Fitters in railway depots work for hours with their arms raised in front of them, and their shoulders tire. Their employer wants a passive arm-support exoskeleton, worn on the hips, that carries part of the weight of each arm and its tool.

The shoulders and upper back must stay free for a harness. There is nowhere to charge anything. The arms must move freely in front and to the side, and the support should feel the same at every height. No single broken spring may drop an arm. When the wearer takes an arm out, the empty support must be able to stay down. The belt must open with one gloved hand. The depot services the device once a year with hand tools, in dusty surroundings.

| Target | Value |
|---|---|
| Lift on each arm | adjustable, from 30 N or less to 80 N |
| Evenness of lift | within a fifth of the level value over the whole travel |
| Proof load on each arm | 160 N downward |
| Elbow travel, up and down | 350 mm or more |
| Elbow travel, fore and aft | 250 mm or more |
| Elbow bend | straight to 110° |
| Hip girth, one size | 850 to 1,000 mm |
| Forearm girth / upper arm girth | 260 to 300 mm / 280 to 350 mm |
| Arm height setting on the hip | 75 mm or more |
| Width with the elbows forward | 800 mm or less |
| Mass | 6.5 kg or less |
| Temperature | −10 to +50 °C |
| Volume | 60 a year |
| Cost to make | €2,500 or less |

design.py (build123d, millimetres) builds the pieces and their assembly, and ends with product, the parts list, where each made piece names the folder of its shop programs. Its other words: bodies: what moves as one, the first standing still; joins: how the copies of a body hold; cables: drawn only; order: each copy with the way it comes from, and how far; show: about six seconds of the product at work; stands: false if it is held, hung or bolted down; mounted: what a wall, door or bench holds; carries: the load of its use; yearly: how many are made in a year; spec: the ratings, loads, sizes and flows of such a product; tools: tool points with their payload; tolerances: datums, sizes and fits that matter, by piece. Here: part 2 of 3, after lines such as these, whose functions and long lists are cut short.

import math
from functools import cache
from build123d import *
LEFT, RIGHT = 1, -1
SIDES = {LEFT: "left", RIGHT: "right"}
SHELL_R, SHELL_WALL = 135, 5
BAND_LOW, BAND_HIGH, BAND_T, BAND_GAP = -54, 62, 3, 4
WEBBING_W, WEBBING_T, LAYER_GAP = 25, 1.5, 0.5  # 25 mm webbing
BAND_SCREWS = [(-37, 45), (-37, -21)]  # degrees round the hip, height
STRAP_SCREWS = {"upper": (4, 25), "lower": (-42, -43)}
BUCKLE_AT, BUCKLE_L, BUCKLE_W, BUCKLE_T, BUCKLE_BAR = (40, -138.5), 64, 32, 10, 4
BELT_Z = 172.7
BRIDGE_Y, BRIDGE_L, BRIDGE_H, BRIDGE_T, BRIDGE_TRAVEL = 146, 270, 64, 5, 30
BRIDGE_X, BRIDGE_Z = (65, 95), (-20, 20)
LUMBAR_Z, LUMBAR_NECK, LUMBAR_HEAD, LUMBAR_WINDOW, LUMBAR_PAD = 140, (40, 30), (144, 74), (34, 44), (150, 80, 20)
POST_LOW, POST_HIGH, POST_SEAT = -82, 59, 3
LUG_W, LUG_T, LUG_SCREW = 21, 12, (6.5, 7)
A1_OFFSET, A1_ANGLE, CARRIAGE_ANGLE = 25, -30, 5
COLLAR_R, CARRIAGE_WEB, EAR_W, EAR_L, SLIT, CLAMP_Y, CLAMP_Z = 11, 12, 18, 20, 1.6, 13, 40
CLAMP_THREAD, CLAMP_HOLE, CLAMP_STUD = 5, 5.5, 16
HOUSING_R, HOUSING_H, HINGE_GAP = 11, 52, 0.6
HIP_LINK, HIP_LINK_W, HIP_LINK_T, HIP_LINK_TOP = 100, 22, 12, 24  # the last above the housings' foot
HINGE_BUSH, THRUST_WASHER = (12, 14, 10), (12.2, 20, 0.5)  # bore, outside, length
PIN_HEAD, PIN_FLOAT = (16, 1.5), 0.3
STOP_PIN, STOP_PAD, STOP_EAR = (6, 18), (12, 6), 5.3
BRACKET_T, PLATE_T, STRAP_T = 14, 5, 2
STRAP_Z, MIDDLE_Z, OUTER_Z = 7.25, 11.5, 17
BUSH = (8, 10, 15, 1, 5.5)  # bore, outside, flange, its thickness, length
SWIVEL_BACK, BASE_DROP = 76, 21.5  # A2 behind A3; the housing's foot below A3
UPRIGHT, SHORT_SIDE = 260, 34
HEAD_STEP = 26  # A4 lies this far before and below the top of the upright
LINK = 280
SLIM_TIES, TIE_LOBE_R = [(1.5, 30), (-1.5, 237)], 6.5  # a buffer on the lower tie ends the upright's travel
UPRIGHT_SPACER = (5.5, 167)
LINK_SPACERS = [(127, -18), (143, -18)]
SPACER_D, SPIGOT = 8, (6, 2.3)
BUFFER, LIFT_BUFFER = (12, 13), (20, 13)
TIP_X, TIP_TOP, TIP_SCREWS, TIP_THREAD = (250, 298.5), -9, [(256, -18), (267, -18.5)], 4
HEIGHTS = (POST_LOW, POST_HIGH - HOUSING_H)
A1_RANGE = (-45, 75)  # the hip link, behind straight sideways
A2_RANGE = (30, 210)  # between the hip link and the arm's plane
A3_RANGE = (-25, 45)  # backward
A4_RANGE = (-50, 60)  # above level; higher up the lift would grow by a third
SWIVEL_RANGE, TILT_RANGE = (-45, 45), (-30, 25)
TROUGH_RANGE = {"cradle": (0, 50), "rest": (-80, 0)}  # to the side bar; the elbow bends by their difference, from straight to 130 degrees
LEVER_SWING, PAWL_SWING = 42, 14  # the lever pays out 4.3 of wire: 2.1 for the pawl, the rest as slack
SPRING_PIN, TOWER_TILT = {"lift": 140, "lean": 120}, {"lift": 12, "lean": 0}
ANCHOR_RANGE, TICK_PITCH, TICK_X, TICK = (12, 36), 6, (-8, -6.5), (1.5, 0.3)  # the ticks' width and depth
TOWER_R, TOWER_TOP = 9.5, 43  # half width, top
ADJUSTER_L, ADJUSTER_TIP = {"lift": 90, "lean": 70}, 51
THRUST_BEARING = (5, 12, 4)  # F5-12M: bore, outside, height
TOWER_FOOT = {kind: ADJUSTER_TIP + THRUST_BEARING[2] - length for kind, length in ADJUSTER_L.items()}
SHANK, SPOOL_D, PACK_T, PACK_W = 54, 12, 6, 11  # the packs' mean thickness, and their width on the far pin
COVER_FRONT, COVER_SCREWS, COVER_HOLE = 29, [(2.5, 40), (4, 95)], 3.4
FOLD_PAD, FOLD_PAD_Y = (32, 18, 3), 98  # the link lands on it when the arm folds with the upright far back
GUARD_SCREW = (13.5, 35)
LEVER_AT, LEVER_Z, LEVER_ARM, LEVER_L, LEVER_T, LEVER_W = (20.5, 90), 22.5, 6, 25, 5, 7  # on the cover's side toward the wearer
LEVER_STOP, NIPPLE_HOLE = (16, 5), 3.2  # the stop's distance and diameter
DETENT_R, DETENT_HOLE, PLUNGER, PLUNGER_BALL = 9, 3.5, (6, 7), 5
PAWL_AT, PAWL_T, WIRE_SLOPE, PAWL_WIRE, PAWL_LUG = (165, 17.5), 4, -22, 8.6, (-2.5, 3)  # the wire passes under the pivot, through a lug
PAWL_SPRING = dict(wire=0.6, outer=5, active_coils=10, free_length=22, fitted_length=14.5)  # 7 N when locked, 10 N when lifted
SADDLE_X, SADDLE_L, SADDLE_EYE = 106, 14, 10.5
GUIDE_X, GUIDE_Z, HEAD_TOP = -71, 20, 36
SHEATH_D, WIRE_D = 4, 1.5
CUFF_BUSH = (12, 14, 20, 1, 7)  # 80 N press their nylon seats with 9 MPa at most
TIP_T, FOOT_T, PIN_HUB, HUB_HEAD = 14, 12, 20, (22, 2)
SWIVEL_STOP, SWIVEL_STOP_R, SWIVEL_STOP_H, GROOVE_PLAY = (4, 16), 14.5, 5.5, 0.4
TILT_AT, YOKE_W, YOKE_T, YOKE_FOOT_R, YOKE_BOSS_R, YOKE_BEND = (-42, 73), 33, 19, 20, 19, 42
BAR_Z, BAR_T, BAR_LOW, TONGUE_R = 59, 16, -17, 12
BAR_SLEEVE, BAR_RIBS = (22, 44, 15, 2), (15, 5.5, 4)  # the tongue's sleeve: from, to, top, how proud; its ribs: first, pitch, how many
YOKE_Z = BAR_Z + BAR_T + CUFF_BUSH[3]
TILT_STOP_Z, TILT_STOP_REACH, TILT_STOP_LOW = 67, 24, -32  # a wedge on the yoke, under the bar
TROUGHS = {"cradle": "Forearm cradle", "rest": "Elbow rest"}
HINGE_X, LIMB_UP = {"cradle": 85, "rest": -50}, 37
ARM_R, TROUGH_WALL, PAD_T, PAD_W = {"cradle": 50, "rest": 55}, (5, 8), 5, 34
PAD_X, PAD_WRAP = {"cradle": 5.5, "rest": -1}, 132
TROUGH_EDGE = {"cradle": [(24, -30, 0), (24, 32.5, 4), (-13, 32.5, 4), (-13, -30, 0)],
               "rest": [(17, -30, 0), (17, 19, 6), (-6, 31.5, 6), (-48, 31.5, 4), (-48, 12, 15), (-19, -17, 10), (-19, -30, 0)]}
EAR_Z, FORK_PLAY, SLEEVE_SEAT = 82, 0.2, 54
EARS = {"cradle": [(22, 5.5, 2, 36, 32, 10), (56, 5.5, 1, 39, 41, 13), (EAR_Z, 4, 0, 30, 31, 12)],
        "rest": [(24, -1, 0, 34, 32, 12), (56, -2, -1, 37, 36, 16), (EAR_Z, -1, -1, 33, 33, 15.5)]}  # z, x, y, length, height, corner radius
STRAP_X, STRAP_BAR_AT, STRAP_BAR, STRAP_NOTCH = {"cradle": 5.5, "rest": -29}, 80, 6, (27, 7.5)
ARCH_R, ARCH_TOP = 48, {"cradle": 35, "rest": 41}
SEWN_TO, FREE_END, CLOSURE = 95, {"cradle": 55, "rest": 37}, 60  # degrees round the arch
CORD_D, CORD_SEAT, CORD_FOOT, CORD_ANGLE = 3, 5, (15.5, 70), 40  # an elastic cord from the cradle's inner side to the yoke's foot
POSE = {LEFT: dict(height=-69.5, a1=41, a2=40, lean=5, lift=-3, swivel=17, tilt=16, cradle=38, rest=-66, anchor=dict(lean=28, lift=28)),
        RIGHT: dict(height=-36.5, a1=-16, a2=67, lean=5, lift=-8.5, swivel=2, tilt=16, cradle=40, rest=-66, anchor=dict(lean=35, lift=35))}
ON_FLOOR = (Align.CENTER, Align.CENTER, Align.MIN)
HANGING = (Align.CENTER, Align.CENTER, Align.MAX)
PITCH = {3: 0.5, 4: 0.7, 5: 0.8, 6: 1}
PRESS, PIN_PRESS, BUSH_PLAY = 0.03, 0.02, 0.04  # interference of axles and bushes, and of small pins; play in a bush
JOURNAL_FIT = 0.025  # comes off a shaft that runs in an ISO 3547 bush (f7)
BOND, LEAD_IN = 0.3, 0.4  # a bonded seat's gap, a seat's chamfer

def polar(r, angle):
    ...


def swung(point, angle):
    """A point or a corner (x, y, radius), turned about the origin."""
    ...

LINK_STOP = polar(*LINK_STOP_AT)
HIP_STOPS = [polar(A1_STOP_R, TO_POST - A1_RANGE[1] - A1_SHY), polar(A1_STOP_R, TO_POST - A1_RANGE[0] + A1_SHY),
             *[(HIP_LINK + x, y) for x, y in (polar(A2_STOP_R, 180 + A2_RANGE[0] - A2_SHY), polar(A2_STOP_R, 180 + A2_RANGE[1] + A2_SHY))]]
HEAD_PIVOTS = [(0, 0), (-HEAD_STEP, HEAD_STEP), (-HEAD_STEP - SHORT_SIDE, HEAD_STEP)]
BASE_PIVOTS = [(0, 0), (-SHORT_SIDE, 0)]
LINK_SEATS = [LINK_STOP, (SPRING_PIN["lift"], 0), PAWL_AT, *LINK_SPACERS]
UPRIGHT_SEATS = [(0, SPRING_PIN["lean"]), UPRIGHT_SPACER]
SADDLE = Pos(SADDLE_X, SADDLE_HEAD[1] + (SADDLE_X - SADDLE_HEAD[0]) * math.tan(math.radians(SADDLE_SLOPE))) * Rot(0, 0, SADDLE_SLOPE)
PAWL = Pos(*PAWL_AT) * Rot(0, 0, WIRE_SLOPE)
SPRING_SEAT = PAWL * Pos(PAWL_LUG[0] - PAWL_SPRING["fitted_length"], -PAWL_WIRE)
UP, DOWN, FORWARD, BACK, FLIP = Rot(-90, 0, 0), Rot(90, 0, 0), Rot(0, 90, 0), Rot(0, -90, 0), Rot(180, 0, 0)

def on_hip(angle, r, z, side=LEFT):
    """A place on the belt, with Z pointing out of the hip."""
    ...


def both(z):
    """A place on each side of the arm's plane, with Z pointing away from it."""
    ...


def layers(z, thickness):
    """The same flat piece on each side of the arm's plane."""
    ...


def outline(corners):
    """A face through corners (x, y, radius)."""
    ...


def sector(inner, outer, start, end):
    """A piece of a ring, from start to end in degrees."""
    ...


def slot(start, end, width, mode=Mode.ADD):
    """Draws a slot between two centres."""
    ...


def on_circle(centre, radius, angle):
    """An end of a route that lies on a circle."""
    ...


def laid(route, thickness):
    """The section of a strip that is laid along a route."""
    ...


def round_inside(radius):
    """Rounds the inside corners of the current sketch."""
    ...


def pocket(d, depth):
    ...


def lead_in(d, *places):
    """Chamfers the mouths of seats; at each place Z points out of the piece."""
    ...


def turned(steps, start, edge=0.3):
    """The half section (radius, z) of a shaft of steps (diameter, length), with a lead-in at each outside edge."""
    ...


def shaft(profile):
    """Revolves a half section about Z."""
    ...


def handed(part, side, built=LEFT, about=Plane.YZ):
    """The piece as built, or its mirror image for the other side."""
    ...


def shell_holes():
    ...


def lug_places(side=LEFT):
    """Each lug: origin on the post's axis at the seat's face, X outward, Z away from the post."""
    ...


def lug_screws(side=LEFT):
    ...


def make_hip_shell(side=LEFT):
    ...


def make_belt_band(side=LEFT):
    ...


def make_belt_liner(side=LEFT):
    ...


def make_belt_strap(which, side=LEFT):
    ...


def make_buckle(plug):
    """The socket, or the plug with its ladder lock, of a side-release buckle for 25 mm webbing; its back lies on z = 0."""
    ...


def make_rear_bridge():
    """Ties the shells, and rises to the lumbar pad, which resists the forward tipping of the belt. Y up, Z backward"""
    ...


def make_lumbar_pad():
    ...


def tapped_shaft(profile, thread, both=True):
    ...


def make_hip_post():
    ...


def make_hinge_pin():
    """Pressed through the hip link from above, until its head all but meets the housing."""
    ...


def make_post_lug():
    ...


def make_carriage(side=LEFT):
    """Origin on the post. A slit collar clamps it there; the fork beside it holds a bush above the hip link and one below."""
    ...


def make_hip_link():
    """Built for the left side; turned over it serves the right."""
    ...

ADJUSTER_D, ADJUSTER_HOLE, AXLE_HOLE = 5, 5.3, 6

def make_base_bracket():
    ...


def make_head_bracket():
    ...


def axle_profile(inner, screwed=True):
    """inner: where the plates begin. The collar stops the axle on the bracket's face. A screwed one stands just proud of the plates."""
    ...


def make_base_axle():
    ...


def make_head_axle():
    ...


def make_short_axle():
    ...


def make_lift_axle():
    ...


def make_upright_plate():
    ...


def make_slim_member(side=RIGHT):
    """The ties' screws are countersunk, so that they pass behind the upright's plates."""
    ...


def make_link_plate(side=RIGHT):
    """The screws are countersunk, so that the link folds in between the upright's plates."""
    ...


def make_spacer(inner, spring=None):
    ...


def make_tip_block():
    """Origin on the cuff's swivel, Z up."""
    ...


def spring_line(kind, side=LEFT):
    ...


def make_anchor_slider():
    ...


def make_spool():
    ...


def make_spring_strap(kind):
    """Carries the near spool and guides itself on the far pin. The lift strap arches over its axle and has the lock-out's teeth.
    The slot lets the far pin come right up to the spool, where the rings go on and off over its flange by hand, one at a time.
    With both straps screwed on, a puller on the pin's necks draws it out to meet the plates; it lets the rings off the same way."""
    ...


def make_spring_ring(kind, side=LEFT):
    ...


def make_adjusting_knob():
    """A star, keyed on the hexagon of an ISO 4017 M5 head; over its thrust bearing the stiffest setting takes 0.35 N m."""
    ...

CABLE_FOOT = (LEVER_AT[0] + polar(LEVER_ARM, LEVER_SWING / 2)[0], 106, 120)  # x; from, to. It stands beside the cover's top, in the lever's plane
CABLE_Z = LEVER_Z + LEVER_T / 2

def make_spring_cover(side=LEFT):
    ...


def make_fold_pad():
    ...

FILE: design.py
def make_tower_guard():
    """Closes the gap under the spring cover. Its tongue is the thrust washer of the adjusting screw's nut."""
    top = TOWER_TOP + 1
    with BuildPart() as guard:
        extrude(outline([(-5.5, TOWER_TOP, 0), (TOWER_R, TOWER_TOP, 0), (TOWER_R, 27, 0), (12, 27, 1), (16.5, top, 20), (15, 52.5, 2), (7.5, 52.5, 1), (7.5, top, 0), (-5.5, top, 0)]),
                amount=BRACKET_T / 2 - 0.2, both=True)
        with Locations(Pos(0, top) * UP):
            pocket(ADJUSTER_HOLE, 1)
        with Locations(Pos(*GUARD_SCREW) * FORWARD):
            Cylinder(3.2, 5, align=ON_FLOOR, mode=Mode.SUBTRACT)
            pocket(COVER_HOLE, GUARD_SCREW[0] - TOWER_R)
    return guard.part


# ================================================================ Lock-out
# X lies along the wire. The nose meets the straps right over the far pin, which takes its thrust; under load it can't be pulled out.
PAWL_EDGE = [(-22.6, -12.2, 0.4), (-18.5, -8.7, 2), (0, -5.5, 0), (0, 6, 0), (-10, 3.2, 12), (-21.4, -6.6, 2)]
PAWL_EYE, PAWL_BORE, PAWL_PEG, PEG_HOLE, WIRE_HOLE = 6.5, SPACER_D + 0.15, (-9.7, -2.2), 3.2, 2.2
HUB_Z = STRAP_Z - 0.15


def make_lock_pawl():
    """One for each strap."""
    with BuildPart() as pawl:
        with BuildSketch():
            add(outline(PAWL_EDGE))
            Circle(PAWL_EYE)
            round_inside(3)
        extrude(amount=PAWL_T)
        Hole(PAWL_BORE / 2)
        with Locations(PAWL_PEG):
            Hole(PEG_HOLE / 2)
    return pawl.part


def make_pawl_hub():
    """Joins the two pawls by its pegs. The spring presses on one side of its lug, and the wire's nipple pulls on the other."""
    (seat, back), low = PAWL_LUG, -PAWL_WIRE - 3.4
    with BuildPart() as hub:
        with BuildSketch():
            Circle(PAWL_EYE - 0.5)
            slot((0, 0), PAWL_PEG, 6)
            add(outline([(seat, 0, 0), (seat, low, 0.5), (back, low, 0.5), (back, 0, 0)]))
        extrude(amount=HUB_Z, both=True)
        with Locations((seat, -PAWL_WIRE)):  # room for the spring
            Box(15, 7, PAWL_SPRING["outer"] + 1.5, align=(Align.MAX, Align.CENTER, Align.CENTER), mode=Mode.SUBTRACT)
        with Locations(PAWL_PEG):
            Cylinder(PEG_HOLE / 2 - 0.1, 2 * (HUB_Z + PAWL_T - 0.5))
        Hole(PAWL_BORE / 2 + 0.15)
        with Locations(Pos(0, -PAWL_WIRE) * FORWARD):
            Hole(WIRE_HOLE / 2)
    return hub.part


def make_pawl_spring():
    """Lies round the wire."""
    return ring(PAWL_SPRING["outer"] - 2 * PAWL_SPRING["wire"], PAWL_SPRING["outer"], PAWL_SPRING["fitted_length"])


NIPPLE_AT = polar(LEVER_ARM, -LEVER_SWING / 2)


def make_lock_lever():
    """The detent's ball drops into one hole when it is unlocked and into the other when locked; the cover's stop stands in its slot."""
    ends, (reach, stop) = (-90 - LEVER_SWING, -90), LEVER_STOP
    shy = math.degrees(GROOVE_PLAY / reach)
    with BuildPart() as lever:
        with BuildSketch():
            Circle(5.5)
            add(sector(4, reach + stop + 0.5, ends[0] - 22, ends[1] + 22))
            fillet(vertices().filter_by(lambda v: math.hypot(v.X, v.Y) > reach), 3)
            slot((0, 0), polar(LEVER_L, sum(ends) / 2), LEVER_W)
            slot((0, 0), NIPPLE_AT, LEVER_W)
            SlotArc(Edge.make_three_point_arc(*[polar(reach, t) for t in (ends[0] + shy, sum(ends) / 2, ends[1] - shy)]), stop + 2 * GROOVE_PLAY, mode=Mode.SUBTRACT)
        extrude(amount=LEVER_T)
        Hole(2.15)
        with Locations([polar(DETENT_R, t) for t in ends]):
            Hole(DETENT_HOLE / 2)
        with Locations(NIPPLE_AT):  # the wire rope's nipple lies in the hole, and the rope in the slit
            Hole(NIPPLE_HOLE / 2)
            extrude(Pos(*NIPPLE_AT, LEVER_T / 2) * sector(1, 2 * LEVER_ARM, 90 - LEVER_SWING - 15, 105), amount=WIRE_D / 2 + 0.15, both=True, mode=Mode.SUBTRACT)
    return lever.part


SHEATH_END = SADDLE * Pos(2, SADDLE_EYE)
WIRE_KNEE = Axis(SHEATH_END.position, SHEATH_END.x_axis.direction).intersect(Plane(SPRING_SEAT * UP))  # where the wire turns toward the pawl


def make_cable_saddle():
    """Bridges the link's plates over the spring and stops the sheath; its nose leads the wire on, and seats the pawl's spring. Origin on A4."""
    w, inner = MIDDLE_Z + PLATE_T + 1, MIDDLE_Z - 1.5
    half = [(inner, 6.5, 1), (inner, 0, 0), (w, 0, 0), (w, 6.5, 2), (inner, 9, 3), (4.5, 9.5, 1), (3.5, SADDLE_EYE + 4, 2)]
    wire = [SHEATH_END.position, WIRE_KNEE, SPRING_SEAT.position]
    with BuildPart() as saddle:
        with BuildSketch():
            for ends in zip(wire, wire[1:]):
                slot(*ends, 5.2)
        extrude(amount=3.4, both=True)
        with Locations(SPRING_SEAT):
            Box(10, 10, 10, align=(Align.MIN, Align.CENTER, Align.CENTER), mode=Mode.SUBTRACT)
        extrude(SADDLE * Plane.ZY.location * outline([*half, *[(-z, y, r) for z, y, r in half[::-1]]]), amount=SADDLE_L / 2, both=True)
        with Locations([SADDLE * Pos(0, 3, side * (MIDDLE_Z + PLATE_T / 2)) * UP for side in SIDES]):
            pocket(COVER_HOLE, 3)
            Cylinder(3.1, SADDLE_EYE, align=ON_FLOOR, mode=Mode.SUBTRACT)
        with Locations(SHEATH_END * BACK):
            Cylinder(SHEATH_D / 2 + BOND / 2, SADDLE_L, align=ON_FLOOR, mode=Mode.SUBTRACT)
            pocket(WIRE_HOLE, (wire[1] - wire[0]).length + 0.5)
        with Locations(SPRING_SEAT * FORWARD):
            pocket(WIRE_HOLE, (wire[2] - wire[1]).length + 0.5)
    return saddle.part


GUIDE_EYE = Pos(12, 11.5, GUIDE_Z) * Rot(0, 0, 20)


@cache
def make_cable_guide(side=LEFT):
    """Leads the sheath round the back of the head; the sheath slides through."""
    if side == RIGHT:
        return handed(make_cable_guide(), side, LEFT, Plane.XY)
    with BuildPart() as guide:
        extrude(Plane.XZ * outline([(-4.5, -5, 3), (4.5, -5, 3), (4.5, GUIDE_Z + 3, 2), (-4.5, GUIDE_Z + 3, 2)]), amount=3, dir=(0, 1, 0))
        x, y, _ = GUIDE_EYE.position
        extrude(Pos(0, 0, GUIDE_Z) * outline([(0, 0, 0), (x + 3, 0, 3), (x + 3, y, 0), (x - 2.5, y - 2, 0), (x - 2.5, 3, 2), (0, 3, 0)]), amount=2.5, both=True)
        with Locations(GUIDE_EYE * FORWARD):
            Cylinder(4.2, 8)
            Hole(SHEATH_D / 2 + 0.5, 10)
        with Locations(Pos(0, 3) * UP):
            pocket(COVER_HOLE, 3)
    return guide.part


# ================================================================ Cuff, built for the right side
CUFF_PLAY, CUFF_THREAD = 0.4, (5, 10.5)  # along each pin
PINNED_T = {"swivel": FOOT_T, "tilt": BAR_T}
CUFF_PIN = {joint: turned([HUB_HEAD, (PIN_HUB, PINNED_T[joint] - HUB_HEAD[1]), (bush[0] - fit, 2 * bush[3] + bushed + CUFF_PLAY)], -PINNED_T[joint])
            for joint, bush, fit, bushed in (("swivel", BUSH, JOURNAL_FIT, TIP_T), ("tilt", CUFF_BUSH, 0, YOKE_T))}
SLEEVE, SLEEVE_BORE = turned([(CUFF_BUSH[0], EAR_Z - SLEEVE_SEAT)], SLEEVE_SEAT), 5.3
FORK_Z = (BAR_Z - CUFF_BUSH[3] - FORK_PLAY, YOKE_Z + FORK_PLAY)
CORD_HEAD = Pos(TROUGH_EDGE["cradle"][-1][0] - 1, LIMB_UP) * Pos(0, *polar(-ARM_R["cradle"] - 4.6, CORD_ANGLE)) * BACK
CORD_TAIL = Pos(0, FOOT_T) * Rot(0, CORD_FOOT[1], 0) * Pos(CORD_FOOT[0], 0) * UP


def make_cuff_pin(joint):
    """Its hub is bonded in; origin where the journal begins."""
    return tapped_shaft(CUFF_PIN[joint], CUFF_THREAD, both=False)


def make_hinge_sleeve():
    """The pin of a trough's hinge, held in both cheeks of the fork."""
    with BuildPart() as sleeve:
        shaft(SLEEVE)
        with Locations((0, 0, EAR_Z)):
            Hole(SLEEVE_BORE / 2)
    return sleeve.part


def pinned(place, joint):
    """Cuts the seat of a cuff pin's hub and head. place: on the face toward the bushes, Z out of it."""
    with Locations(place):
        pocket(PIN_HUB + BOND, PINNED_T[joint])
        with Locations((0, 0, HUB_HEAD[1] - PINNED_T[joint])):
            pocket(HUB_HEAD[0] + BOND, 8)


def tilt_stop():
    """The bar's lower edge lies on one flank or the other at the ends of its tilt."""
    half = (TILT_RANGE[1] - TILT_RANGE[0]) / 2
    ridge = swung((-BAR_LOW * math.tan(math.radians(half)), BAR_LOW, 1), TILT_RANGE[0])
    front, rear = (swung((way * TILT_STOP_REACH, BAR_LOW, 1), end) for way, end in zip((1, -1), TILT_RANGE))
    return outline([ridge, rear, (rear[0], TILT_STOP_LOW, 3), (front[0], TILT_STOP_LOW, 3), front])


@cache
def make_cuff_yoke(side=RIGHT):
    """Sweeps from under the elbow round to its outer side."""
    if side == LEFT:
        return handed(make_cuff_yoke(), side, RIGHT, Plane.XY)
    middle = YOKE_Z + YOKE_T / 2
    run, rise = middle - YOKE_BEND, TILT_AT[1] - YOKE_BEND - FOOT_T / 2
    rows = [(FOOT_T / 2, run * k / 3, 0, FOOT_T - 1) for k in range(3)]  # y, z, slope, thickness
    for turn, thickness in ((0, 13), (18, 15), (36, 17), (54, 16), (72, 15), (90, 14.5)):
        across, up = polar(YOKE_BEND, turn - 90)
        rows.append((FOOT_T / 2 + YOKE_BEND + up, run + across, turn, thickness))
    rows += [(rows[-1][0] + rise * k / 2, middle, 90, 14.5) for k in (1, 2)]
    with BuildPart() as yoke:
        for y, z, turn, thickness in rows:
            with BuildSketch(Plane((TILT_AT[0] * (z / middle) ** 1.5, y, z), (1, 0, 0), (0, *polar(1, turn)[::-1]))):
                RectangleRounded(YOKE_W, thickness, 3.5)
        loft()
        for place, r, t in ((UP, YOKE_FOOT_R, FOOT_T), (Pos(*TILT_AT, YOKE_Z), YOKE_BOSS_R, YOKE_T)):
            revolve(place * Plane.XZ.location * outline([(0, 0, 0), (r, 0, 0.6), (r, t, 2), (0, t, 0)]), Axis(place.position, Plane(place).z_dir))
        extrude(Pos(*TILT_AT, TILT_STOP_Z) * tilt_stop(), amount=middle - TILT_STOP_Z)
        pinned(DOWN, "swivel")
        end = SWIVEL_RANGE[1] - math.degrees(GROOVE_PLAY / SWIVEL_STOP_R)
        with BuildSketch(Plane(DOWN)):  # the groove of the swivel's stop pin
            SlotArc(Edge.make_three_point_arc(*[polar(SWIVEL_STOP_R, t) for t in (-end, 0, end)]), SWIVEL_STOP[0] + 2 * GROOVE_PLAY)
        extrude(amount=BUSH[3] - SWIVEL_STOP_H - GROOVE_PLAY, mode=Mode.SUBTRACT)
        with Locations((*TILT_AT, YOKE_Z + YOKE_T)):
            pocket(CUFF_BUSH[1], YOKE_T)
        with Locations(CORD_TAIL):
            pocket(CORD_D + BOND, CORD_SEAT)
    return yoke.part


@cache
def make_side_bar(side=RIGHT):
    """Origin on the tilt axis; the elbow rest hinges on its tail, and the cradle on its tongue."""
    if side == LEFT:
        return handed(make_side_bar(), side, RIGHT, Plane.XY)
    (start, end, top, proud), (first, pitch, count), tail = BAR_SLEEVE, BAR_RIBS, HINGE_X["rest"]
    with BuildPart() as bar:
        with BuildSketch(Plane.XY.offset(BAR_Z)):
            slot((tail, 0), (HINGE_X["cradle"], 0), 2 * TONGUE_R)
            add(outline([(tail + 16, -TONGUE_R, 0), (-TILT_STOP_REACH, BAR_LOW, 2), (end, BAR_LOW, 2), (end, top, 2), (10, top + 2, 30), (-6, top + 4, 12), (tail + 30, TONGUE_R, 0)]))
        extrude(amount=BAR_T)
        with BuildSketch(Plane.XY.offset(BAR_Z + BAR_T)):
            with Locations(((start + end) / 2, (top + BAR_LOW) / 2)):
                RectangleRounded(end - start - 1, top - BAR_LOW - 1, 3)
        extrude(amount=proud, taper=30)
        with Locations([(first + k * pitch, top + 1, BAR_Z + BAR_T / 2) for k in range(count)]):
            Cylinder(1.6, BAR_T - 2)
        pinned(Pos(0, 0, BAR_Z + BAR_T), "tilt")
        with Locations([(x, 0) for x in HINGE_X.values()]):
            Hole(CUFF_BUSH[1] / 2)
    return bar.part


def strap_bars(kind):
    """The outer and the inner bar of a trough, out and up from the middle of the limb."""
    out, up = polar(ARM_R[kind] + STRAP_BAR / 2, STRAP_BAR_AT - 90)
    return (out, up), (-out, up)


@cache
def make_trough(kind, side=RIGHT):
    """Origin on its hinge, X along the limb toward the hand. Its ear forks over the side bar; the flanks of the fork end its travel."""
    if side == LEFT:
        return handed(make_trough(kind), side, RIGHT, Plane.XY)
    r, edge, shift = ARM_R[kind], TROUGH_EDGE[kind], (TROUGH_WALL[1] - TROUGH_WALL[0]) / 2
    limb, toward_bar = Pos(0, LIMB_UP) * FORWARD, 180 * (kind == "cradle")
    with BuildPart() as trough:
        with Locations(Pos(0, 0, shift) * limb):  # the wall thickens toward the ear
            Cylinder(r + TROUGH_WALL[0] + shift, 4 * r)
        extrude(outline(edge), amount=2 * r, both=True, mode=Mode.INTERSECT)
        for z, x, y, length, height, corner in EARS[kind]:
            with BuildSketch(Plane.XY.offset(z)):
                with Locations((x, y)):
                    RectangleRounded(length, height, corner)
        loft()
        fillet(trough.edges().group_by(Axis.Z)[-1], 2)
        if kind == "cradle":
            with Locations(CORD_HEAD):
                Cylinder(4, CORD_SEAT + 2, align=HANGING)
                pocket(CORD_D + BOND, CORD_SEAT)
        with Locations(limb):
            Hole(r)
        for out, up in strap_bars(kind):
            with Locations((STRAP_X[kind], LIMB_UP + up, out)):
                with Locations((0, -STRAP_NOTCH[1])):
                    Box(STRAP_NOTCH[0], 20, 20, align=(Align.CENTER, Align.MIN, Align.CENTER), mode=Mode.SUBTRACT)
                Cylinder(STRAP_BAR / 2, STRAP_NOTCH[0] + 4, rotation=(0, 90, 0))
        with BuildSketch(Plane.XY.offset(FORK_Z[0])):
            Circle(TONGUE_R + 2 * FORK_PLAY)
            last, first = (toward_bar - end for end in TROUGH_RANGE[kind])
            add(outline([(0, 0, 0), *[swung((x, -TONGUE_R, 0), first) for x in (0, r)], *[swung((x, TONGUE_R, 0), last) for x in (r, 0)]]))
        extrude(amount=FORK_Z[1] - FORK_Z[0], mode=Mode.SUBTRACT)
        with Locations((0, 0, EAR_Z)):
            pocket(CUFF_BUSH[0] + FORK_PLAY, EAR_Z - SLEEVE_SEAT)
        lead_in(CUFF_BUSH[0] + FORK_PLAY, Pos(0, 0, EAR_Z))
        with Locations((0, 0, SLEEVE_SEAT)):
            pocket(6, 9)
    return trough.part


def strip_along(route, thickness, width):
    with BuildPart() as strip:
        extrude(laid(route, thickness), amount=width / 2, both=True)
    return strip.part


def arc_route(radius, start, end):
    return [on_circle((0, 0), radius, start), (0, 0, radius), on_circle((0, 0), radius, end)]


def arm_pad_route(kind):
    return arc_route(ARM_R[kind] - PAD_T / 2, -90 - PAD_WRAP / 2, -90 + PAD_WRAP / 2)


def arm_strap_route(kind):
    """Across the limb, X outward: from the sewn end round the outer bar, over the arm, round the inner bar and back over itself."""
    (outer, inner), wrap, arch = strap_bars(kind), (STRAP_BAR + WEBBING_T) / 2, (0, ARCH_TOP[kind] - ARCH_R)
    under, over = ARCH_R - WEBBING_T - LAYER_GAP, ARCH_R + 2 * WEBBING_T
    return [on_circle(arch, under, SEWN_TO), (*arch, -under), (*outer, wrap), (*arch, ARCH_R), (*inner, -wrap), (*arch, -over), on_circle(arch, over, FREE_END[kind])]


CLOSURE_ROUTE = arc_route(ARCH_R + WEBBING_T, 0, CLOSURE)


def make_arm_pad(kind):
    return strip_along(arm_pad_route(kind), PAD_T, PAD_W)


def make_arm_strap(kind):
    """Loop-faced webbing."""
    return strip_along(arm_strap_route(kind), WEBBING_T, WEBBING_W)


def make_strap_closure():
    """Hook tape, sewn under the free end of an arm strap."""
    return strip_along(CLOSURE_ROUTE, WEBBING_T, WEBBING_W)


# ================================================================ Bought parts
ADJUSTER_TOP, ADJUSTER_SOCKET, WIRE_NIPPLE = 14, 8, (WIRE_D + 0.1, 4, 4)
WIDE_WASHER = (5.3, 18, 1.2)
BALL_DEPTH = math.sqrt(PLUNGER_BALL ** 2 - DETENT_HOLE ** 2) / 2  # of its centre, when it lies in a hole of the lever


def ring(bore, outside, width):
    with BuildPart() as piece:
        Cylinder(outside / 2, width, align=ON_FLOOR)
        Hole(bore / 2)
    return piece.part


def plain_bush(bore, outside, width):
    with BuildPart() as piece:
        shaft(turned([(outside, width)], 0))
        Hole(bore / 2)
    return piece.part


def screw(d, length, head, hexagon):
    """A shank and a head (half section), with a hexagon socket."""
    tip = 0.6 * PITCH[d]
    with BuildPart() as piece:
        shaft([(d / 2 - tip, -length), (d / 2, tip - length), *head])
        with BuildSketch(Plane.XY.offset(head[-1][1])):
            RegularPolygon(hexagon / 2, 6, major_radius=False)
        extrude(amount=-0.4 * d, mode=Mode.SUBTRACT)
    return piece.part


def button_screw(d, length):
    """ISO 7380"""
    r, h, key = {3: (2.85, 1.65, 2), 4: (3.8, 2.2, 2.5), 5: (4.75, 2.75, 3)}[d]
    return screw(d, length, [(d / 2, 0), (r, 0), (r, 0.15 * h), (0.9 * r, 0.42 * h), (0.72 * r, 0.72 * h), (0.47 * r, h)], key)


def flat_screw(d, length):
    """ISO 10642"""
    return screw(d, length, [(d / 2, -0.62 * d), (1.12 * d, 0)], {4: 2.5, 6: 4}[d])


def cable_adjuster():
    """M5, with its lock nut on z = 0 and a socket for the sheath."""
    with BuildPart() as adjuster:
        shaft([(2, -12), (2.5, -11.5), (2.5, 0), (4, 0), (4, 2.7), (2.5, 2.7), (2.5, 4), (3.5, 4), (3.5, ADJUSTER_TOP)])
        with Locations((0, 0, ADJUSTER_TOP)):
            CounterBoreHole(WIRE_HOLE / 2, SHEATH_D / 2 + BOND / 2, ADJUSTER_SOCKET)
    return adjuster.part


def plunger_case():
    with BuildPart() as case:
        Cylinder(PLUNGER[0] / 2, PLUNGER[1], align=HANGING)
        pocket(PLUNGER_BALL + 0.1, PLUNGER_BALL + 0.3)
    return case.part


def plunger_ball():
    with BuildPart() as ball:
        Sphere(PLUNGER_BALL / 2)
    return ball.part


def hex_bolt(length):
    """ISO 4017 M5"""
    with BuildPart() as bolt:
        shaft([(1.9, -length), (2.5, 0.6 - length), (2.5, 0)])
        with BuildSketch():
            RegularPolygon(4, 6, major_radius=False)
        extrude(amount=3.5)
    return bolt.part


def lock_nut():
    """ISO 7040 M5"""
    with BuildPart() as nut:
        with BuildSketch():
            RegularPolygon(4, 6, major_radius=False)
        extrude(amount=4.7)
        shaft([(3.75, 4.7), (3.2, 6.2)])
        Hole(2.5)
    return nut.part


def dowel(d, length):
    """ISO 2338"""
    with BuildPart() as pin:
        shaft(turned([(d, length)], 0, d / 10))
    return pin.part


def insert(d, length):
    with BuildPart() as piece:
        Cylinder(d / 2 + 0.5, length, align=HANGING)
        Hole(d / 2)
    return piece.part


def flanged(bore, outside, flange, thickness, length):
    """A bush or T-nut: the flange stands on z = 0, the barrel points to -z."""
    with BuildPart() as piece:
        shaft([(outside / 2 - 0.3, thickness - length), (outside / 2, thickness - length + 0.3), (outside / 2, 0), (flange / 2, 0), (flange / 2, thickness)])
        Hole(bore / 2)
    return piece.part


def clamp_lever():
    """An adjustable clamping lever with an M5 stud; its handle points along Y."""
    with BuildPart() as lever:
        shaft([(2, -CLAMP_STUD), (2.5, 0.5 - CLAMP_STUD), (2.5, 0), (4.5, 0), (4.5, 4), (6, 4), (6, 13), (4.5, 15)])
        for y, z, width, thickness in ((3, 9.5, 9, 8), (20, 11, 7, 5.5), (38, 14, 7.5, 4.5), (41, 14.5, 4, 3)):
            with BuildSketch(Plane((0, y, z), (1, 0, 0), (0, 1, 0))):
                RectangleRounded(width, thickness, 1.4)
        loft(ruled=True)
    return lever.part


# ================================================================ Where everything stands
def frames(side):
    """The place of each body of one arm."""
    pose = POSE[side]
    heading = lambda angle: Rot(0, 0, angle if side == LEFT else 180 - angle)
    post = Pos(0, 0, BELT_Z + pose["height"] - POST_LOW) * Pos(lug_places(side)[0].position)
    f = {"carriage": post * Rot(0, 0, side * CARRIAGE_ANGLE)}
    x, y = polar(A1_OFFSET, A1_ANGLE)
    f["hip link"] = Pos((f["carriage"] * Pos(side * x, y, HIP_LINK_TOP)).position) * heading(pose["a1"])
    f["base"] = f["hip link"] * Pos(HIP_LINK, 0, BASE_DROP - HIP_LINK_TOP) * Rot(0, 0, 180 + side * pose["a2"]) * Pos(SWIVEL_BACK, 0) * Rot(90, 0, 0)
    f["upright"] = f["base"] * Rot(0, 0, pose["lean"])
    f["slim members"] = f["base"] * Pos(-SHORT_SIDE, 0) * Rot(0, 0, pose["lean"])
    f["head"] = f["upright"] * Pos(0, UPRIGHT) * Rot(0, 0, -pose["lean"]) * Pos(HEAD_STEP, -HEAD_STEP)
    f["forward link"] = f["head"] * Rot(0, 0, pose["lift"])
    f["yoke"] = f["forward link"] * Pos(LINK, TIP_TOP + BUSH[3]) * Rot(0, -side * pose["swivel"], 0)
    f["cuff"] = f["yoke"] * Pos(*TILT_AT) * Rot(0, 0, pose["tilt"])
    for kind, x in HINGE_X.items():
        f[kind] = f["cuff"] * Pos(x, 0) * Rot(0, 0, pose[kind])
    f["pawl"] = f["forward link"] * PAWL
    f["lock lever"] = f["upright"] * Pos(*LEVER_AT, side * CABLE_Z)
    f["detent"] = f["lock lever"] * Pos(0, -DETENT_R, -side * (LEVER_T / 2 + BALL_DEPTH))
    for kind, bracket in (("lean", "base"), ("lift", "head")):
        f[f"{kind} screw"] = f[bracket] * Rot(0, 0, -TOWER_TILT[kind])
        f[f"{kind} anchor"] = f[f"{kind} screw"] * Pos(0, pose["anchor"][kind])
        f[f"{kind} straps"] = f[f"{kind} anchor"] * Rot(0, 0, spring_line(kind, side)[0])
    return f


FRAMES = {side: frames(side) for side in SIDES}
PLACES, BODIES, TAGS = {}, {"belt": []}, {}
JOINS = []


def put(side, body, piece, *places, tag=None):
    """Adds copies of a piece to a body, and gives their names. They are found again by copies(side, tag)."""
    frame = Pos(0, 0, BELT_Z) if body == "belt" else FRAMES[side][body]
    names = []
    for place in places or [Location()]:
        PLACES.setdefault(piece, []).append(frame * place)
        names.append(f"{piece}-{len(PLACES[piece])}")
    BODIES.setdefault(body if body == "belt" else f"{SIDES[side]} {body}", []).extend(names)
    TAGS.setdefault((side, tag or piece.split(",")[0]), []).extend(names)
    return names


def copies(side, *tags):
    return [name for tag in tags for name in TAGS[side, tag]]


def copy(side, tag, k=0):
    return TAGS[side, tag][k]


def join(names, hosts, how):
    JOINS.extend([name, host, how] for name, host in zip(names, hosts * len(names)))

def lay_belt():
    back = Plane((0, BRIDGE_Y, 0), (-1, 0, 0), (0, 1, 0)).location
    bridge = put(0, "belt", "Rear bridge", back)
    join(put(0, "belt", "Lumbar pad", back * Pos(0, LUMBAR_Z, -LUMBAR_PAD[2])), bridge, "glue")
    front = [Pos(*BUCKLE_AT, z) * DOWN for _, z in STRAP_SCREWS.values()]
    halves = {LEFT: put(0, "belt", "Buckle socket", *front), RIGHT: put(0, "belt", "Buckle plug", *front)}
    r = SHELL_R + SHELL_WALL
    for side, name in SIDES.items():
        shell = put(side, "belt", f"Hip shell {name}", tag="shell")
        band = put(side, "belt", f"Belt band {name}", tag="band")
        join(band, shell, "glue")
        join(put(side, "belt", f"Belt liner {name}", tag="liner"), band, "glue")
        spots = [Pos(side * x, 0, z) * back for x in BRIDGE_X for z in BRIDGE_Z]
        join(put(side, "belt", "Long insert", *spots, tag="bridge inserts"), shell, "press")
        put(side, "belt", "Bridge screw", *[p * Pos(0, 0, BRIDGE_T) for p in spots])
        put(side, "belt", "T-nut", *[on_hip(angle, SHELL_R - BAND_T - 0.2, z, side) * FLIP for angle, z in shell_holes()])
        put(side, "belt", "Belt screw", *[on_hip(angle, r, z, side) for angle, z in BAND_SCREWS])
        for (which, (angle, z)), half in zip(STRAP_SCREWS.items(), halves[side]):
            join(put(side, "belt", f"{which.capitalize()} strap {name}", Pos(0, 0, z), tag="belt straps"), [half], "sew" if side == LEFT else "tie")
        put(side, "belt", "Black screw", on_hip(STRAP_SCREWS["upper"][0], r + WEBBING_T, STRAP_SCREWS["upper"][1], side), tag="upper strap screw")
        spot = on_hip(STRAP_SCREWS["lower"][0], r + WEBBING_T, STRAP_SCREWS["lower"][1], side)
        put(side, "belt", "Strap washer", spot)
        put(side, "belt", "Bright screw", spot * Pos(0, 0, WIDE_WASHER[2]), tag="lower strap screw")
        lugs = lug_places(side)
        put(side, "belt", "Post lug", *lugs)
        put(side, "belt", "Lug screw, thread lock", *lug_screws(side))  # 0.5 N m, which the nylon bears for good
        put(side, "belt", "Hip post", Pos(lugs[0].position.X, lugs[0].position.Y))
        put(side, "belt", "Post screw, thread lock", *[lug * Pos(0, 0, LUG_T) for lug in lugs])


def lay_hinges(side):
    carriage = put(side, "carriage", f"Carriage {SIDES[side]}", tag="carriage")
    put(side, "carriage", "Clamp lever", Plane((side * EAR_W / 2, CLAMP_Y, CLAMP_Z), (0, side, 0), (side, 0, 0)).location)
    link = put(side, "hip link", "Hip link", Location() if side == LEFT else Pos(0, 0, -HIP_LINK_T) * FLIP)
    base = put(side, "base", "Base bracket")
    stops = [Pos(x, side * y) for x, y in HIP_STOPS]
    pins = put(side, "hip link", "Stop pin", *[p * Pos(0, 0, STOP_PAD[1] + HINGE_GAP - STOP_PIN[1]) for p in stops])
    join(pins, link, "press")
    join(put(side, "hip link", "Stop pad", *[p * Pos(0, 0, HINGE_GAP) for p in stops]), pins, "press")
    for axis, x, body, housing in (("A1", 0, "carriage", carriage), ("A2", HIP_LINK, "base", base)):
        into, foot = FRAMES[side][body].inverse() * FRAMES[side]["hip link"], Pos(x, 0, -HIP_LINK_TOP)
        join(put(side, "hip link", "Hinge pin", foot * Pos(0, 0, HOUSING_H + PIN_FLOAT) * FLIP), link, "press")
        join(put(side, body, "Hinge bush", *[into * foot * Pos(0, 0, z) for z in (0, HOUSING_H - HINGE_BUSH[2])], tag=f"{axis} bushes"), housing, "press")
        put(side, "hip link", "Thrust washer", *[Pos(x, 0, z) for z in (-HIP_LINK_T - THRUST_WASHER[2], 0)])


def lay_linkage(side):
    f = FRAMES[side]
    head = put(side, "head", "Head bracket")
    bracket = {"base": copies(side, "Base bracket"), "head": head}
    plates = {"upright": put(side, "upright", "Upright plate", *layers(OUTER_Z, PLATE_T)),
              **{body: [*put(side, body, f"{piece} right", Pos(0, 0, MIDDLE_Z), tag=piece), *put(side, body, f"{piece} left", Pos(0, 0, -MIDDLE_Z), tag=piece)]
                 for body, piece in (("slim members", "Slim member"), ("forward link", "Link plate"))}}
    for axis, axle, fixed, at, body, z in (("A3", "Base axle", "base", BASE_PIVOTS[0], "upright", OUTER_Z), ("A3 rear", "Short axle", "base", BASE_PIVOTS[1], "slim members", MIDDLE_Z),
                                           ("top", "Head axle", "head", HEAD_PIVOTS[1], "upright", OUTER_Z), ("top rear", "Short axle", "head", HEAD_PIVOTS[2], "slim members", MIDDLE_Z),
                                           ("A4", "Lift axle", "head", HEAD_PIVOTS[0], "forward link", MIDDLE_Z)):
        pin = put(side, fixed, axle, Pos(*at) * Rot(0, 0, -TOWER_TILT["lift"] * (axis == "A4")) * Rot(0, 180, 0), tag=f"{fixed} axles")
        join(pin, bracket[fixed], "press")
        join(put(side, body, "Pivot bush", *[f[body].inverse() * f[fixed] * Pos(*at) * p * FLIP for p in both(z)], tag=f"{axis} bushes"), plates[body], "press")
        if axis != "A4":
            put(side, fixed, "Axle screw, thread lock", *[Pos(*at) * p for p in both(axle_profile(z)[-1][1])], tag=f"{body} axle screws")

    ties = put(side, "slim members", "Link spacer", *[Pos(*at) for at in SLIM_TIES], tag="ties")
    put(side, "slim members", "Link screw, thread lock", *[Pos(*at) * p for at in SLIM_TIES for p in both(MIDDLE_Z + PLATE_T)], tag="tie screws")
    join(put(side, "slim members", "Buffer", Pos(*SLIM_TIES[0], -BUFFER[1] / 2), tag="tie buffer"), ties, "press")
    put(side, "upright", "Upright spacer", Pos(*UPRIGHT_SPACER))
    put(side, "upright", "Lean pin", Pos(0, SPRING_PIN["lean"]))
    put(side, "upright", "Upright screw, thread lock", *[Pos(*at) * p for at in UPRIGHT_SEATS for p in both(OUTER_Z + PLATE_T)])
    cover = put(side, "upright", f"Spring cover {SIDES[side]}", tag="cover")
    spots = [Pos(*at) * p for at in COVER_SCREWS for p in both(OUTER_Z)]
    join(put(side, "upright", "Cover insert", *spots), cover, "press")
    put(side, "upright", "Small screw, thread lock", *[p * Pos(0, 0, PLATE_T) for p in spots], tag="cover screws")
    join(put(side, "upright", "Fold pad", Plane((COVER_FRONT, FOLD_PAD_Y, 0), (0, 0, -1), (1, 0, 0)).location), cover, "glue")
    out = Location() if side == LEFT else FLIP
    seat, foot = Pos(*LEVER_AT, side * LEVER_Z), Pos(CABLE_FOOT[0], CABLE_FOOT[2], side * CABLE_Z) * UP
    join(put(side, "upright", "Short insert", seat * out, tag="lever insert"), cover, "press")
    join(put(side, "upright", "Plunger case", seat * Pos(0, -DETENT_R) * out), cover, "glue")
    put(side, "detent", "Plunger ball")
    put(side, "lock lever", "Lock lever", Pos(0, 0, -LEVER_T / 2))
    put(side, "upright", "Friction washer", seat * out * Pos(0, 0, LEVER_T))
    put(side, "upright", "Lever screw, thread lock", seat * out * Pos(0, 0, LEVER_T + 0.5), tag="lever screw")
    join(put(side, "upright", "Long insert", foot, tag="cable insert"), cover, "press")
    put(side, "upright", "Cable adjuster", foot)

    spacers = put(side, "forward link", "Link spacer", *[Pos(*at) for at in (LINK_STOP, PAWL_AT, *LINK_SPACERS)])
    put(side, "forward link", "Lift pin", Pos(SPRING_PIN["lift"], 0))
    join(put(side, "forward link", "Lift buffer", Pos(*LINK_STOP, -LIFT_BUFFER[1] / 2)), spacers, "press")
    put(side, "forward link", "Link screw, thread lock", *[Pos(*at) * p for at in LINK_SEATS + TIP_SCREWS for p in both(MIDDLE_Z + PLATE_T)])
    tip = Pos(LINK, TIP_TOP) * UP
    block = put(side, "forward link", "Tip block", tip)
    join(put(side, "forward link", "Swivel stop", tip * Pos(SWIVEL_STOP_R, 0, SWIVEL_STOP_H - SWIVEL_STOP[1])), block, "press")
    put(side, "forward link", "Cable saddle")
    put(side, "forward link", "Small screw, thread lock", *[SADDLE * Pos(0, 3, s * (MIDDLE_Z + PLATE_T / 2)) * UP for s in SIDES], tag="saddle screws")
    hub = put(side, "pawl", "Pawl hub")
    join(put(side, "pawl", "Lock pawl", *layers(HUB_Z, PAWL_T)), hub, "glue")
    put(side, "pawl", "Wire nipple", Pos(PAWL_LUG[1], -PAWL_WIRE) * FORWARD)
    put(side, "forward link", "Pawl spring", SPRING_SEAT * FORWARD)
    put(side, "head", f"Cable guide {SIDES[side]}", Pos(GUIDE_X, HEAD_TOP), tag="guide")
    put(side, "head", "Small screw, thread lock", Pos(GUIDE_X, HEAD_TOP + 3) * UP, tag="guide screw")
    put(side, "base", "Small screw, thread lock", Pos(*GUARD_SCREW) * FORWARD, tag="guard screw")

    for kind, fixed in (("lean", "base"), ("lift", "head")):
        tilt, foot, top = Rot(0, 0, -TOWER_TILT[kind]), Pos(0, TOWER_FOOT[kind]) * DOWN, Pos(0, TOWER_TOP) * UP
        head = foot * Pos(0, 0, THRUST_BEARING[2])
        put(side, fixed, "Thrust bearing fixed", tilt * foot, tag=f"{kind} bearing")
        put(side, f"{kind} screw", "Thrust bearing turning", head * FLIP, tag=f"{kind} bearing")
        put(side, fixed, *(("Tower guard",) if kind == "lean" else ("Washer", tilt * top)), tag=f"{kind} washer")
        bolt = put(side, f"{kind} screw", f"{kind.capitalize()} adjusting screw", head, tag=f"{kind} screw")
        join(put(side, f"{kind} screw", "Adjusting knob", head * Pos(0, 0, 0.3), tag=f"{kind} knob"), bolt, "glue")
        put(side, f"{kind} screw", "Lock nut", top * Pos(0, 0, 1.3), tag=f"{kind} nut")
        put(side, f"{kind} anchor", "Anchor slider", tag=f"{kind} slider")
        put(side, f"{kind} straps", f"{kind.capitalize()} strap", *layers(STRAP_Z, STRAP_T), tag=f"{kind} straps")
        put(side, f"{kind} straps", "Spool", Pos(SHANK, 0), tag=f"{kind} spool")
        put(side, f"{kind} straps", "Small screw, thread lock", *[Pos(SHANK, 0) * p for p in both(STRAP_Z + STRAP_T)], tag=f"{kind} spool screws")
        held = "forward link" if kind == "lift" else "lean straps"  # the lift's pack keeps its place on the far pin, beside the pawl
        put(side, held, f"{kind.capitalize()} spring {SIDES[side]}", f[held].inverse() * f[f"{kind} straps"] * Pos(SHANK, 0), tag=f"{kind} spring")


def lay_cuff(side):
    f, name, out = FRAMES[side], SIDES[side], Location() if side == RIGHT else FLIP
    yoke = put(side, "yoke", f"Cuff yoke {name}", tag="yoke")
    bar = put(side, "cuff", f"Side bar {name}", tag="bar")
    # Each face has Z into the piece that holds the bushes
    for joint, outer, host, bush, size, length, inner, pinned_piece, face in (
            ("swivel", "forward link", copies(side, "Tip block"), "Pivot bush", BUSH, TIP_T, "yoke", yoke, f["forward link"] * Pos(LINK, TIP_TOP) * DOWN),
            ("tilt", "yoke", yoke, "Cuff bush", CUFF_BUSH, YOKE_T, "cuff", bar, f["yoke"] * Pos(*TILT_AT) * out * Pos(0, 0, YOKE_Z))):
        here, there = f[outer].inverse() * face, f[inner].inverse() * face
        join(put(side, outer, bush, here * FLIP, here * Pos(0, 0, length), tag=f"{joint} bushes"), host, "press")
        join(put(side, inner, f"{joint.capitalize()} pin", there * Pos(0, 0, -size[3]), tag=f"{joint} pin"), pinned_piece, "glue")
        end = there * Pos(0, 0, length + size[3] + CUFF_PLAY)
        put(side, inner, "Cuff washer", end, tag=f"{joint} washer")
        put(side, inner, "Cuff screw, thread lock", end * Pos(0, 0, WIDE_WASHER[2]), tag=f"{joint} screw")
    for kind, piece in TROUGHS.items():
        trough = put(side, kind, f"{piece} {name}", tag=kind)
        hinge = Pos(HINGE_X[kind], 0) * out
        join(put(side, "cuff", "Cuff bush", hinge * Pos(0, 0, BAR_Z) * FLIP, hinge * Pos(0, 0, BAR_Z + BAR_T), tag=f"{kind} bushes"), bar, "press")
        join(put(side, kind, "Long insert", out * Pos(0, 0, SLEEVE_SEAT), tag=f"{kind} insert"), trough, "press")
        put(side, kind, "Hinge sleeve", out, tag=f"{kind} sleeve")
        put(side, kind, "Trough screw, thread lock", out * Pos(0, 0, EAR_Z), tag=f"{kind} screw")
        across = lambda x: Plane((x, LIMB_UP, 0), (0, 0, -side), (side, 0, 0)).location
        join(put(side, kind, f"{kind.capitalize()} pad", across(PAD_X[kind]), tag=f"{kind} pad"), trough, "glue")
        strap = put(side, kind, f"{kind.capitalize()} strap", across(STRAP_X[kind]), tag=f"{kind} strap")
        join(strap, trough, "tie")  # its end goes round the bar and is sewn to itself
        join(put(side, kind, "Strap closure", across(STRAP_X[kind]) * Pos(0, ARCH_TOP[kind] - ARCH_R) * Rot(0, 0, FREE_END[kind]), tag=f"{kind} closure"), strap, "sew")


lay_belt()
for each in SIDES:
    lay_hinges(each)
    lay_linkage(each)
    lay_cuff(each)


def placed(name, piece):
    return [place * piece for place in PLACES[name]]


if __name__ == "__main__":
    assembly = Compound(children=[
        *placed("Hip shell left", make_hip_shell(LEFT)),  # Hip shell left
        *placed("Hip shell right", make_hip_shell(RIGHT)),  # Hip shell right
        *placed("Rear bridge", make_rear_bridge()),  # Rear bridge
        *placed("Lumbar pad", make_lumbar_pad()),  # Lumbar pad
        *placed("Belt band left", make_belt_band(LEFT)),  # Belt band left
        *placed("Belt band right", make_belt_band(RIGHT)),  # Belt band right
        *placed("Belt liner left", make_belt_liner(LEFT)),  # Belt liner left
        *placed("Belt liner right", make_belt_liner(RIGHT)),  # Belt liner right
        *placed("Upper strap left", make_belt_strap("upper", LEFT)),  # Upper strap left
        *placed("Upper strap right", make_belt_strap("upper", RIGHT)),  # Upper strap right
        *placed("Lower strap left", make_belt_strap("lower", LEFT)),  # Lower strap left
        *placed("Lower strap right", make_belt_strap("lower", RIGHT)),  # Lower strap right
        *placed("Buckle socket", make_buckle(plug=False)),  # Buckle socket
        *placed("Buckle plug", make_buckle(plug=True)),  # Buckle plug
        *placed("Post lug", make_post_lug()),  # Post lug
        *placed("Hip post", make_hip_post()),  # Hip post
        *placed("Carriage left", make_carriage(LEFT)),  # Carriage left
        *placed("Carriage right", make_carriage(RIGHT)),  # Carriage right
        *placed("Clamp lever", clamp_lever()),  # Clamp lever
        *placed("Hip link", make_hip_link()),  # Hip link
        *placed("Hinge pin", make_hinge_pin()),  # Hinge pin
        *placed("Base bracket", make_base_bracket()),  # Base bracket
        *placed("Head bracket", make_head_bracket()),  # Head bracket
        *placed("Base axle", make_base_axle()),  # Base axle
        *placed("Head axle", make_head_axle()),  # Head axle
        *placed("Short axle", make_short_axle()),  # Short axle
        *placed("Lift axle", make_lift_axle()),  # Lift axle
        *placed("Upright plate", make_upright_plate()),  # Upright plate
        *placed("Slim member right", make_slim_member(RIGHT)),  # Slim member right
        *placed("Slim member left", make_slim_member(LEFT)),  # Slim member left
        *placed("Link plate right", make_link_plate(RIGHT)),  # Link plate right
        *placed("Link plate left", make_link_plate(LEFT)),  # Link plate left
        *placed("Upright spacer", make_spacer(OUTER_Z)),  # Upright spacer
        *placed("Link spacer", make_spacer(MIDDLE_Z)),  # Link spacer
        *placed("Lean pin", make_spacer(OUTER_Z, "lean")),  # Lean pin
        *placed("Lift pin", make_spacer(MIDDLE_Z, "lift")),  # Lift pin
        *placed("Tip block", make_tip_block()),  # Tip block
        *placed("Anchor slider", make_anchor_slider()),  # Anchor slider
        *placed("Adjusting knob", make_adjusting_knob()),  # Adjusting knob
        *placed("Lean strap", make_spring_strap("lean")),  # Lean strap
        *placed("Lift strap", make_spring_strap("lift")),  # Lift strap
        *placed("Spool", make_spool()),  # Spool
        *placed("Lean spring left", make_spring_ring("lean", LEFT)),  # Lean spring left
        *placed("Lean spring right", make_spring_ring("lean", RIGHT)),  # Lean spring right
        *placed("Lift spring left", make_spring_ring("lift", LEFT)),  # Lift spring left
        *placed("Lift spring right", make_spring_ring("lift", RIGHT)),  # Lift spring right
        *placed("Spring cover left", make_spring_cover(LEFT)),  # Spring cover left
        *placed("Spring cover right", make_spring_cover(RIGHT)),  # Spring cover right
        *placed("Fold pad", make_fold_pad()),  # Fold pad
        *placed("Tower guard", make_tower_guard()),  # Tower guard
        *placed("Lock pawl", make_lock_pawl()),  # Lock pawl
        *placed("Pawl hub", make_pawl_hub()),  # Pawl hub
        *placed("Pawl spring", make_pawl_spring()),  # Pawl spring
        *placed("Lock lever", make_lock_lever()),  # Lock lever
        *placed("Cable saddle", make_cable_saddle()),  # Cable saddle
        *placed("Cable guide left", make_cable_guide(LEFT)),  # Cable guide left
        *placed("Cable guide right", make_cable_guide(RIGHT)),  # Cable guide right
        *placed("Cuff yoke left", make_cuff_yoke(LEFT)),  # Cuff yoke left
        *placed("Cuff yoke right", make_cuff_yoke(RIGHT)),  # Cuff yoke right
        *placed("Side bar left", make_side_bar(LEFT)),  # Side bar left
        *placed("Side bar right", make_side_bar(RIGHT)),  # Side bar right
        *placed("Forearm cradle left", make_trough("cradle", LEFT)),  # Forearm cradle left
        *placed("Forearm cradle right", make_trough("cradle", RIGHT)),  # Forearm cradle right
        *placed("Elbow rest left", make_trough("rest", LEFT)),  # Elbow rest left
        *placed("Elbow rest right", make_trough("rest", RIGHT)),  # Elbow rest right
        *placed("Swivel pin", make_cuff_pin("swivel")),  # Swivel pin
        *placed("Tilt pin", make_cuff_pin("tilt")),  # Tilt pin
        *placed("Hinge sleeve", make_hinge_sleeve()),  # Hinge sleeve
        *placed("Cradle pad", make_arm_pad("cradle")),  # Cradle pad
        *placed("Rest pad", make_arm_pad("rest")),  # Rest pad
        *placed("Cradle strap", make_arm_strap("cradle")),  # Cradle strap
        *placed("Rest strap", make_arm_strap("rest")),  # Rest strap
        *placed("Strap closure", make_strap_closure()),  # Strap closure
        *placed("Hinge bush", plain_bush(HINGE_BUSH[0] + BUSH_PLAY, HINGE_BUSH[1] + PRESS, HINGE_BUSH[2])),  # Hinge bush
        *placed("Thrust washer", ring(*THRUST_WASHER)),  # Thrust washer
        *placed("Pivot bush", flanged(BUSH[0] + BUSH_PLAY, BUSH[1] + PRESS, *BUSH[2:])),  # Pivot bush
        *placed("Cuff bush", flanged(CUFF_BUSH[0] + 2 * BUSH_PLAY, CUFF_BUSH[1] + PRESS, *CUFF_BUSH[2:])),  # Cuff bush
        *placed("Thrust bearing fixed", ring(THRUST_BEARING[0] + 0.2, THRUST_BEARING[1], THRUST_BEARING[2] / 2)),  # Thrust bearing fixed
        *placed("Thrust bearing turning", ring(*THRUST_BEARING[:2], THRUST_BEARING[2] / 2)),  # Thrust bearing turning
        *placed("Plunger case", plunger_case()),  # Plunger case
        *placed("Plunger ball", plunger_ball()),  # Plunger ball
        *placed("Cable adjuster", cable_adjuster()),  # Cable adjuster
        *placed("Wire nipple", ring(*WIRE_NIPPLE)),  # Wire nipple
        *placed("Buffer", ring(SPACER_D - 0.2, *BUFFER)),  # Buffer
        *placed("Lift buffer", ring(SPACER_D - 0.2, *LIFT_BUFFER)),  # Lift buffer
        *placed("Stop pad", ring(STOP_PIN[0] - 0.2, *STOP_PAD)),  # Stop pad
        *placed("Stop pin", dowel(*STOP_PIN)),  # Stop pin
        *placed("Swivel stop", dowel(*SWIVEL_STOP)),  # Swivel stop
        *placed("Lean adjusting screw", hex_bolt(ADJUSTER_L["lean"])),  # Lean adjusting screw
        *placed("Lift adjusting screw", hex_bolt(ADJUSTER_L["lift"])),  # Lift adjusting screw
        *placed("Lock nut", lock_nut()),  # Lock nut
        *placed("T-nut", flanged(5, 6.5, 14, 1, 8)),  # T-nut
        *placed("Long insert", insert(5, 8)),  # Long insert
        *placed("Short insert", insert(4, 6)),  # Short insert
        *placed("Cover insert", insert(3, 4)),  # Cover insert
        *placed("Washer", ring(5.3, 10, 1)),  # Washer
        *placed("Strap washer", ring(*WIDE_WASHER)),  # Strap washer
        *placed("Cuff washer", ring(*WIDE_WASHER)),  # Cuff washer
        *placed("Friction washer", ring(4.3, 9, 0.5)),  # Friction washer
        *placed("Bridge screw", button_screw(5, 12)),  # Bridge screw
        *placed("Belt screw", button_screw(5, 8)),  # Belt screw
        *placed("Black screw", button_screw(5, 10)),  # Black screw
        *placed("Bright screw", button_screw(5, 10)),  # Bright screw
        *placed("Axle screw, thread lock", button_screw(5, 10)),  # Axle screw, thread lock
        *placed("Cuff screw, thread lock", button_screw(5, 10)),  # Cuff screw, thread lock
        *placed("Upright screw, thread lock", button_screw(4, 12)),  # Upright screw, thread lock
        *placed("Lever screw, thread lock", button_screw(4, 10)),  # Lever screw, thread lock
        *placed("Trough screw, thread lock", button_screw(5, 35)),  # Trough screw, thread lock
        *placed("Small screw, thread lock", button_screw(3, 8)),  # Small screw, thread lock
        *placed("Link screw, thread lock", flat_screw(4, 12)),  # Link screw, thread lock
        *placed("Lug screw, thread lock", flat_screw(4, 16)),  # Lug screw, thread lock
        *placed("Post screw, thread lock", flat_screw(6, 20)),  # Post screw, thread lock
    ])


# ================================================================ How it moves and goes together
def at(frame, *point):
    return list((frame * Pos(*point)).position)


def way(frame, *direction):
    return list((frame * Pos(*direction)).position - frame.position)


def less(limits, now, sign=1):
    return sorted(sign * (v - now) for v in limits)


def motion(side):
    """Joints, stops, loops, couples and springs of one arm."""
    f, pose, n = FRAMES[side], POSE[side], lambda name: f"{SIDES[side]} {name}"
    c = lambda tag, k=0: copy(side, tag, k)
    across, plumb = way(f["base"], 0, 0, 1), [0, 0, side]
    joint = lambda name, on, moves, place, axis, kind="hinge", **more: {
        "name": n(name), "type": kind, "on": on if on == "belt" else n(on), "moves": n(moves), "at": place, "axis": axis, **more}
    opened = {n("base swivel"): 60}
    # Only the height and the lock lever hold by themselves; every other axis runs free and follows the wearer's arm.
    joints = [
        joint("height", "belt", "carriage", at(f["carriage"], 0, 0, HOUSING_H / 2), [0, 0, 1], "slide", range=less(HEIGHTS, pose["height"]), holds_by=[c("carriage"), c("Hip post")]),
        joint("hip hinge", "carriage", "hip link", at(f["hip link"], 0, 0, -HIP_LINK_T / 2), plumb, range=less(A1_RANGE, pose["a1"]), after=opened),
        joint("base swivel", "hip link", "base", at(f["hip link"], HIP_LINK, 0, -HIP_LINK_T / 2), plumb, range=less(A2_RANGE, pose["a2"])),
        joint("lean", "base", "upright", at(f["base"], 0, 0), across, range=less(A3_RANGE, pose["lean"])),
        joint("rear pivot", "base", "slim members", at(f["slim members"], 0, 0), across),
        joint("head pivot", "upright", "head", at(f["upright"], 0, UPRIGHT), across),
        joint("lift", "head", "forward link", at(f["head"], 0, 0), across, range=less(A4_RANGE, pose["lift"])),
        joint("cuff swivel", "forward link", "yoke", at(f["yoke"], 0, 0), way(f["yoke"], 0, -side, 0), range=less(SWIVEL_RANGE, pose["swivel"]), holds_by="hand"),
        joint("cuff tilt", "yoke", "cuff", at(f["cuff"], 0, 0, -side * YOKE_Z), way(f["cuff"], 0, 0, 1), range=less(TILT_RANGE, pose["tilt"]), holds_by="load"),
        *[joint(f"{kind} hinge", "cuff", kind, at(f[kind], 0, 0, -side * (BAR_Z + BAR_T / 2)), way(f["cuff"], 0, 0, 1), range=less(limits, pose[kind]), holds_by="load")
          for kind, limits in TROUGH_RANGE.items()],
        joint("lock lever", "upright", "lock lever", at(f["lock lever"], 0, 0), across, range=[0, LEVER_SWING], holds_by=[c("Plunger ball"), c("Lock lever")]),
        joint("detent", "upright", "detent", at(f["detent"], 0, 0), way(f["upright"], 0, 0, -side), "slide", range=[0, 1]),
        joint("pawl", "forward link", "pawl", at(f["pawl"], 0, 0), across, range=[0, PAWL_SWING])]
    ends = {"height": [(c("carriage"), c("Post lug", k)) for k in (0, 1)], "hip hinge": [(c("Stop pad", k), c("carriage")) for k in (1, 0)],
            "base swivel": [(c("Stop pad", k), c("Base bracket")) for k in (2, 3)], "lean": [(c("tie buffer"), c("Base bracket"))] * 2,
            "lift": [(c("Lift buffer"), c("Head bracket"))] * 2, "cuff swivel": [(c("Swivel stop"), c("yoke"))] * 2, "cuff tilt": [(c("yoke"), c("bar"))] * 2,
            **{f"{kind} hinge": [(c("bar"), c(kind))] * 2 for kind in TROUGHS}, "lock lever": [(c("Lock lever"), c("cover"))] * 2}
    loops = [{"between": [n("slim members"), n("head")], "at": at(f["slim members"], 0, UPRIGHT), "axis": across}]
    couples = [{"follows": n("pawl"), "drive": n("lock lever"), "ratio": PAWL_SWING / LEVER_SWING, "cable": True}]
    followers = [{"joint": n("detent"), "between": [c("Plunger ball"), c("Lock lever")], "toward": -1}]
    springs = [{"copy": c("Pawl spring"), "from": [n("forward link"), at(f["forward link"] * SPRING_SEAT, 0, 0)], "to": [n("pawl"), at(f["pawl"], PAWL_LUG[0], -PAWL_WIRE)]}]
    for kind, bracket, body in (("lean", "base", "upright"), ("lift", "head", "forward link")):
        straps, travel, lead = f[f"{kind} straps"], less(ANCHOR_RANGE, pose["anchor"][kind]), PITCH[5] / 360
        pin, screw_at = at(straps, spring_line(kind, side)[1], 0), f[f"{kind} screw"]
        joints += [joint(f"{kind} knob", bracket, f"{kind} screw", at(screw_at, 0, TOWER_FOOT[kind] / 2), way(screw_at, 0, -1, 0), range=[v / lead for v in travel]),
                   joint(f"{kind} setting", bracket, f"{kind} anchor", at(straps, 0, 0), way(screw_at, 0, 1, 0), "slide", range=travel),
                   joint(f"{kind} strap", f"{kind} anchor", f"{kind} straps", at(straps, 0, 0), across)]
        ends[f"{kind} setting"] = [(c(f"{kind} slider"), c(f"{bracket.capitalize()} bracket"))] * 2
        loops.append({"between": [n(f"{kind} straps"), n(body)], "type": "slot", "at": pin, "axis": across, "along": way(straps, 1, 0, 0)})
        couples.append({"follows": n(f"{kind} setting"), "drive": n(f"{kind} knob"), "ratio": lead, "between": [c(f"{kind} slider"), c(f"{kind} screw")]})
        springs.append({"copy": c(f"{kind} spring"), "from": [n(f"{kind} straps"), at(straps, SHANK, 0)], "to": [n(body), pin]})
    ranges = {j["name"]: j.get("range") for j in joints}
    stops = [{"joint": n(name), "at": end, "between": list(pair)} for name, pairs in ends.items() for end, pair in zip(ranges[n(name)], pairs)]
    return {"joints": joints, "stops": stops, "loops": loops, "couples": couples, "followers": followers, "springs": springs}
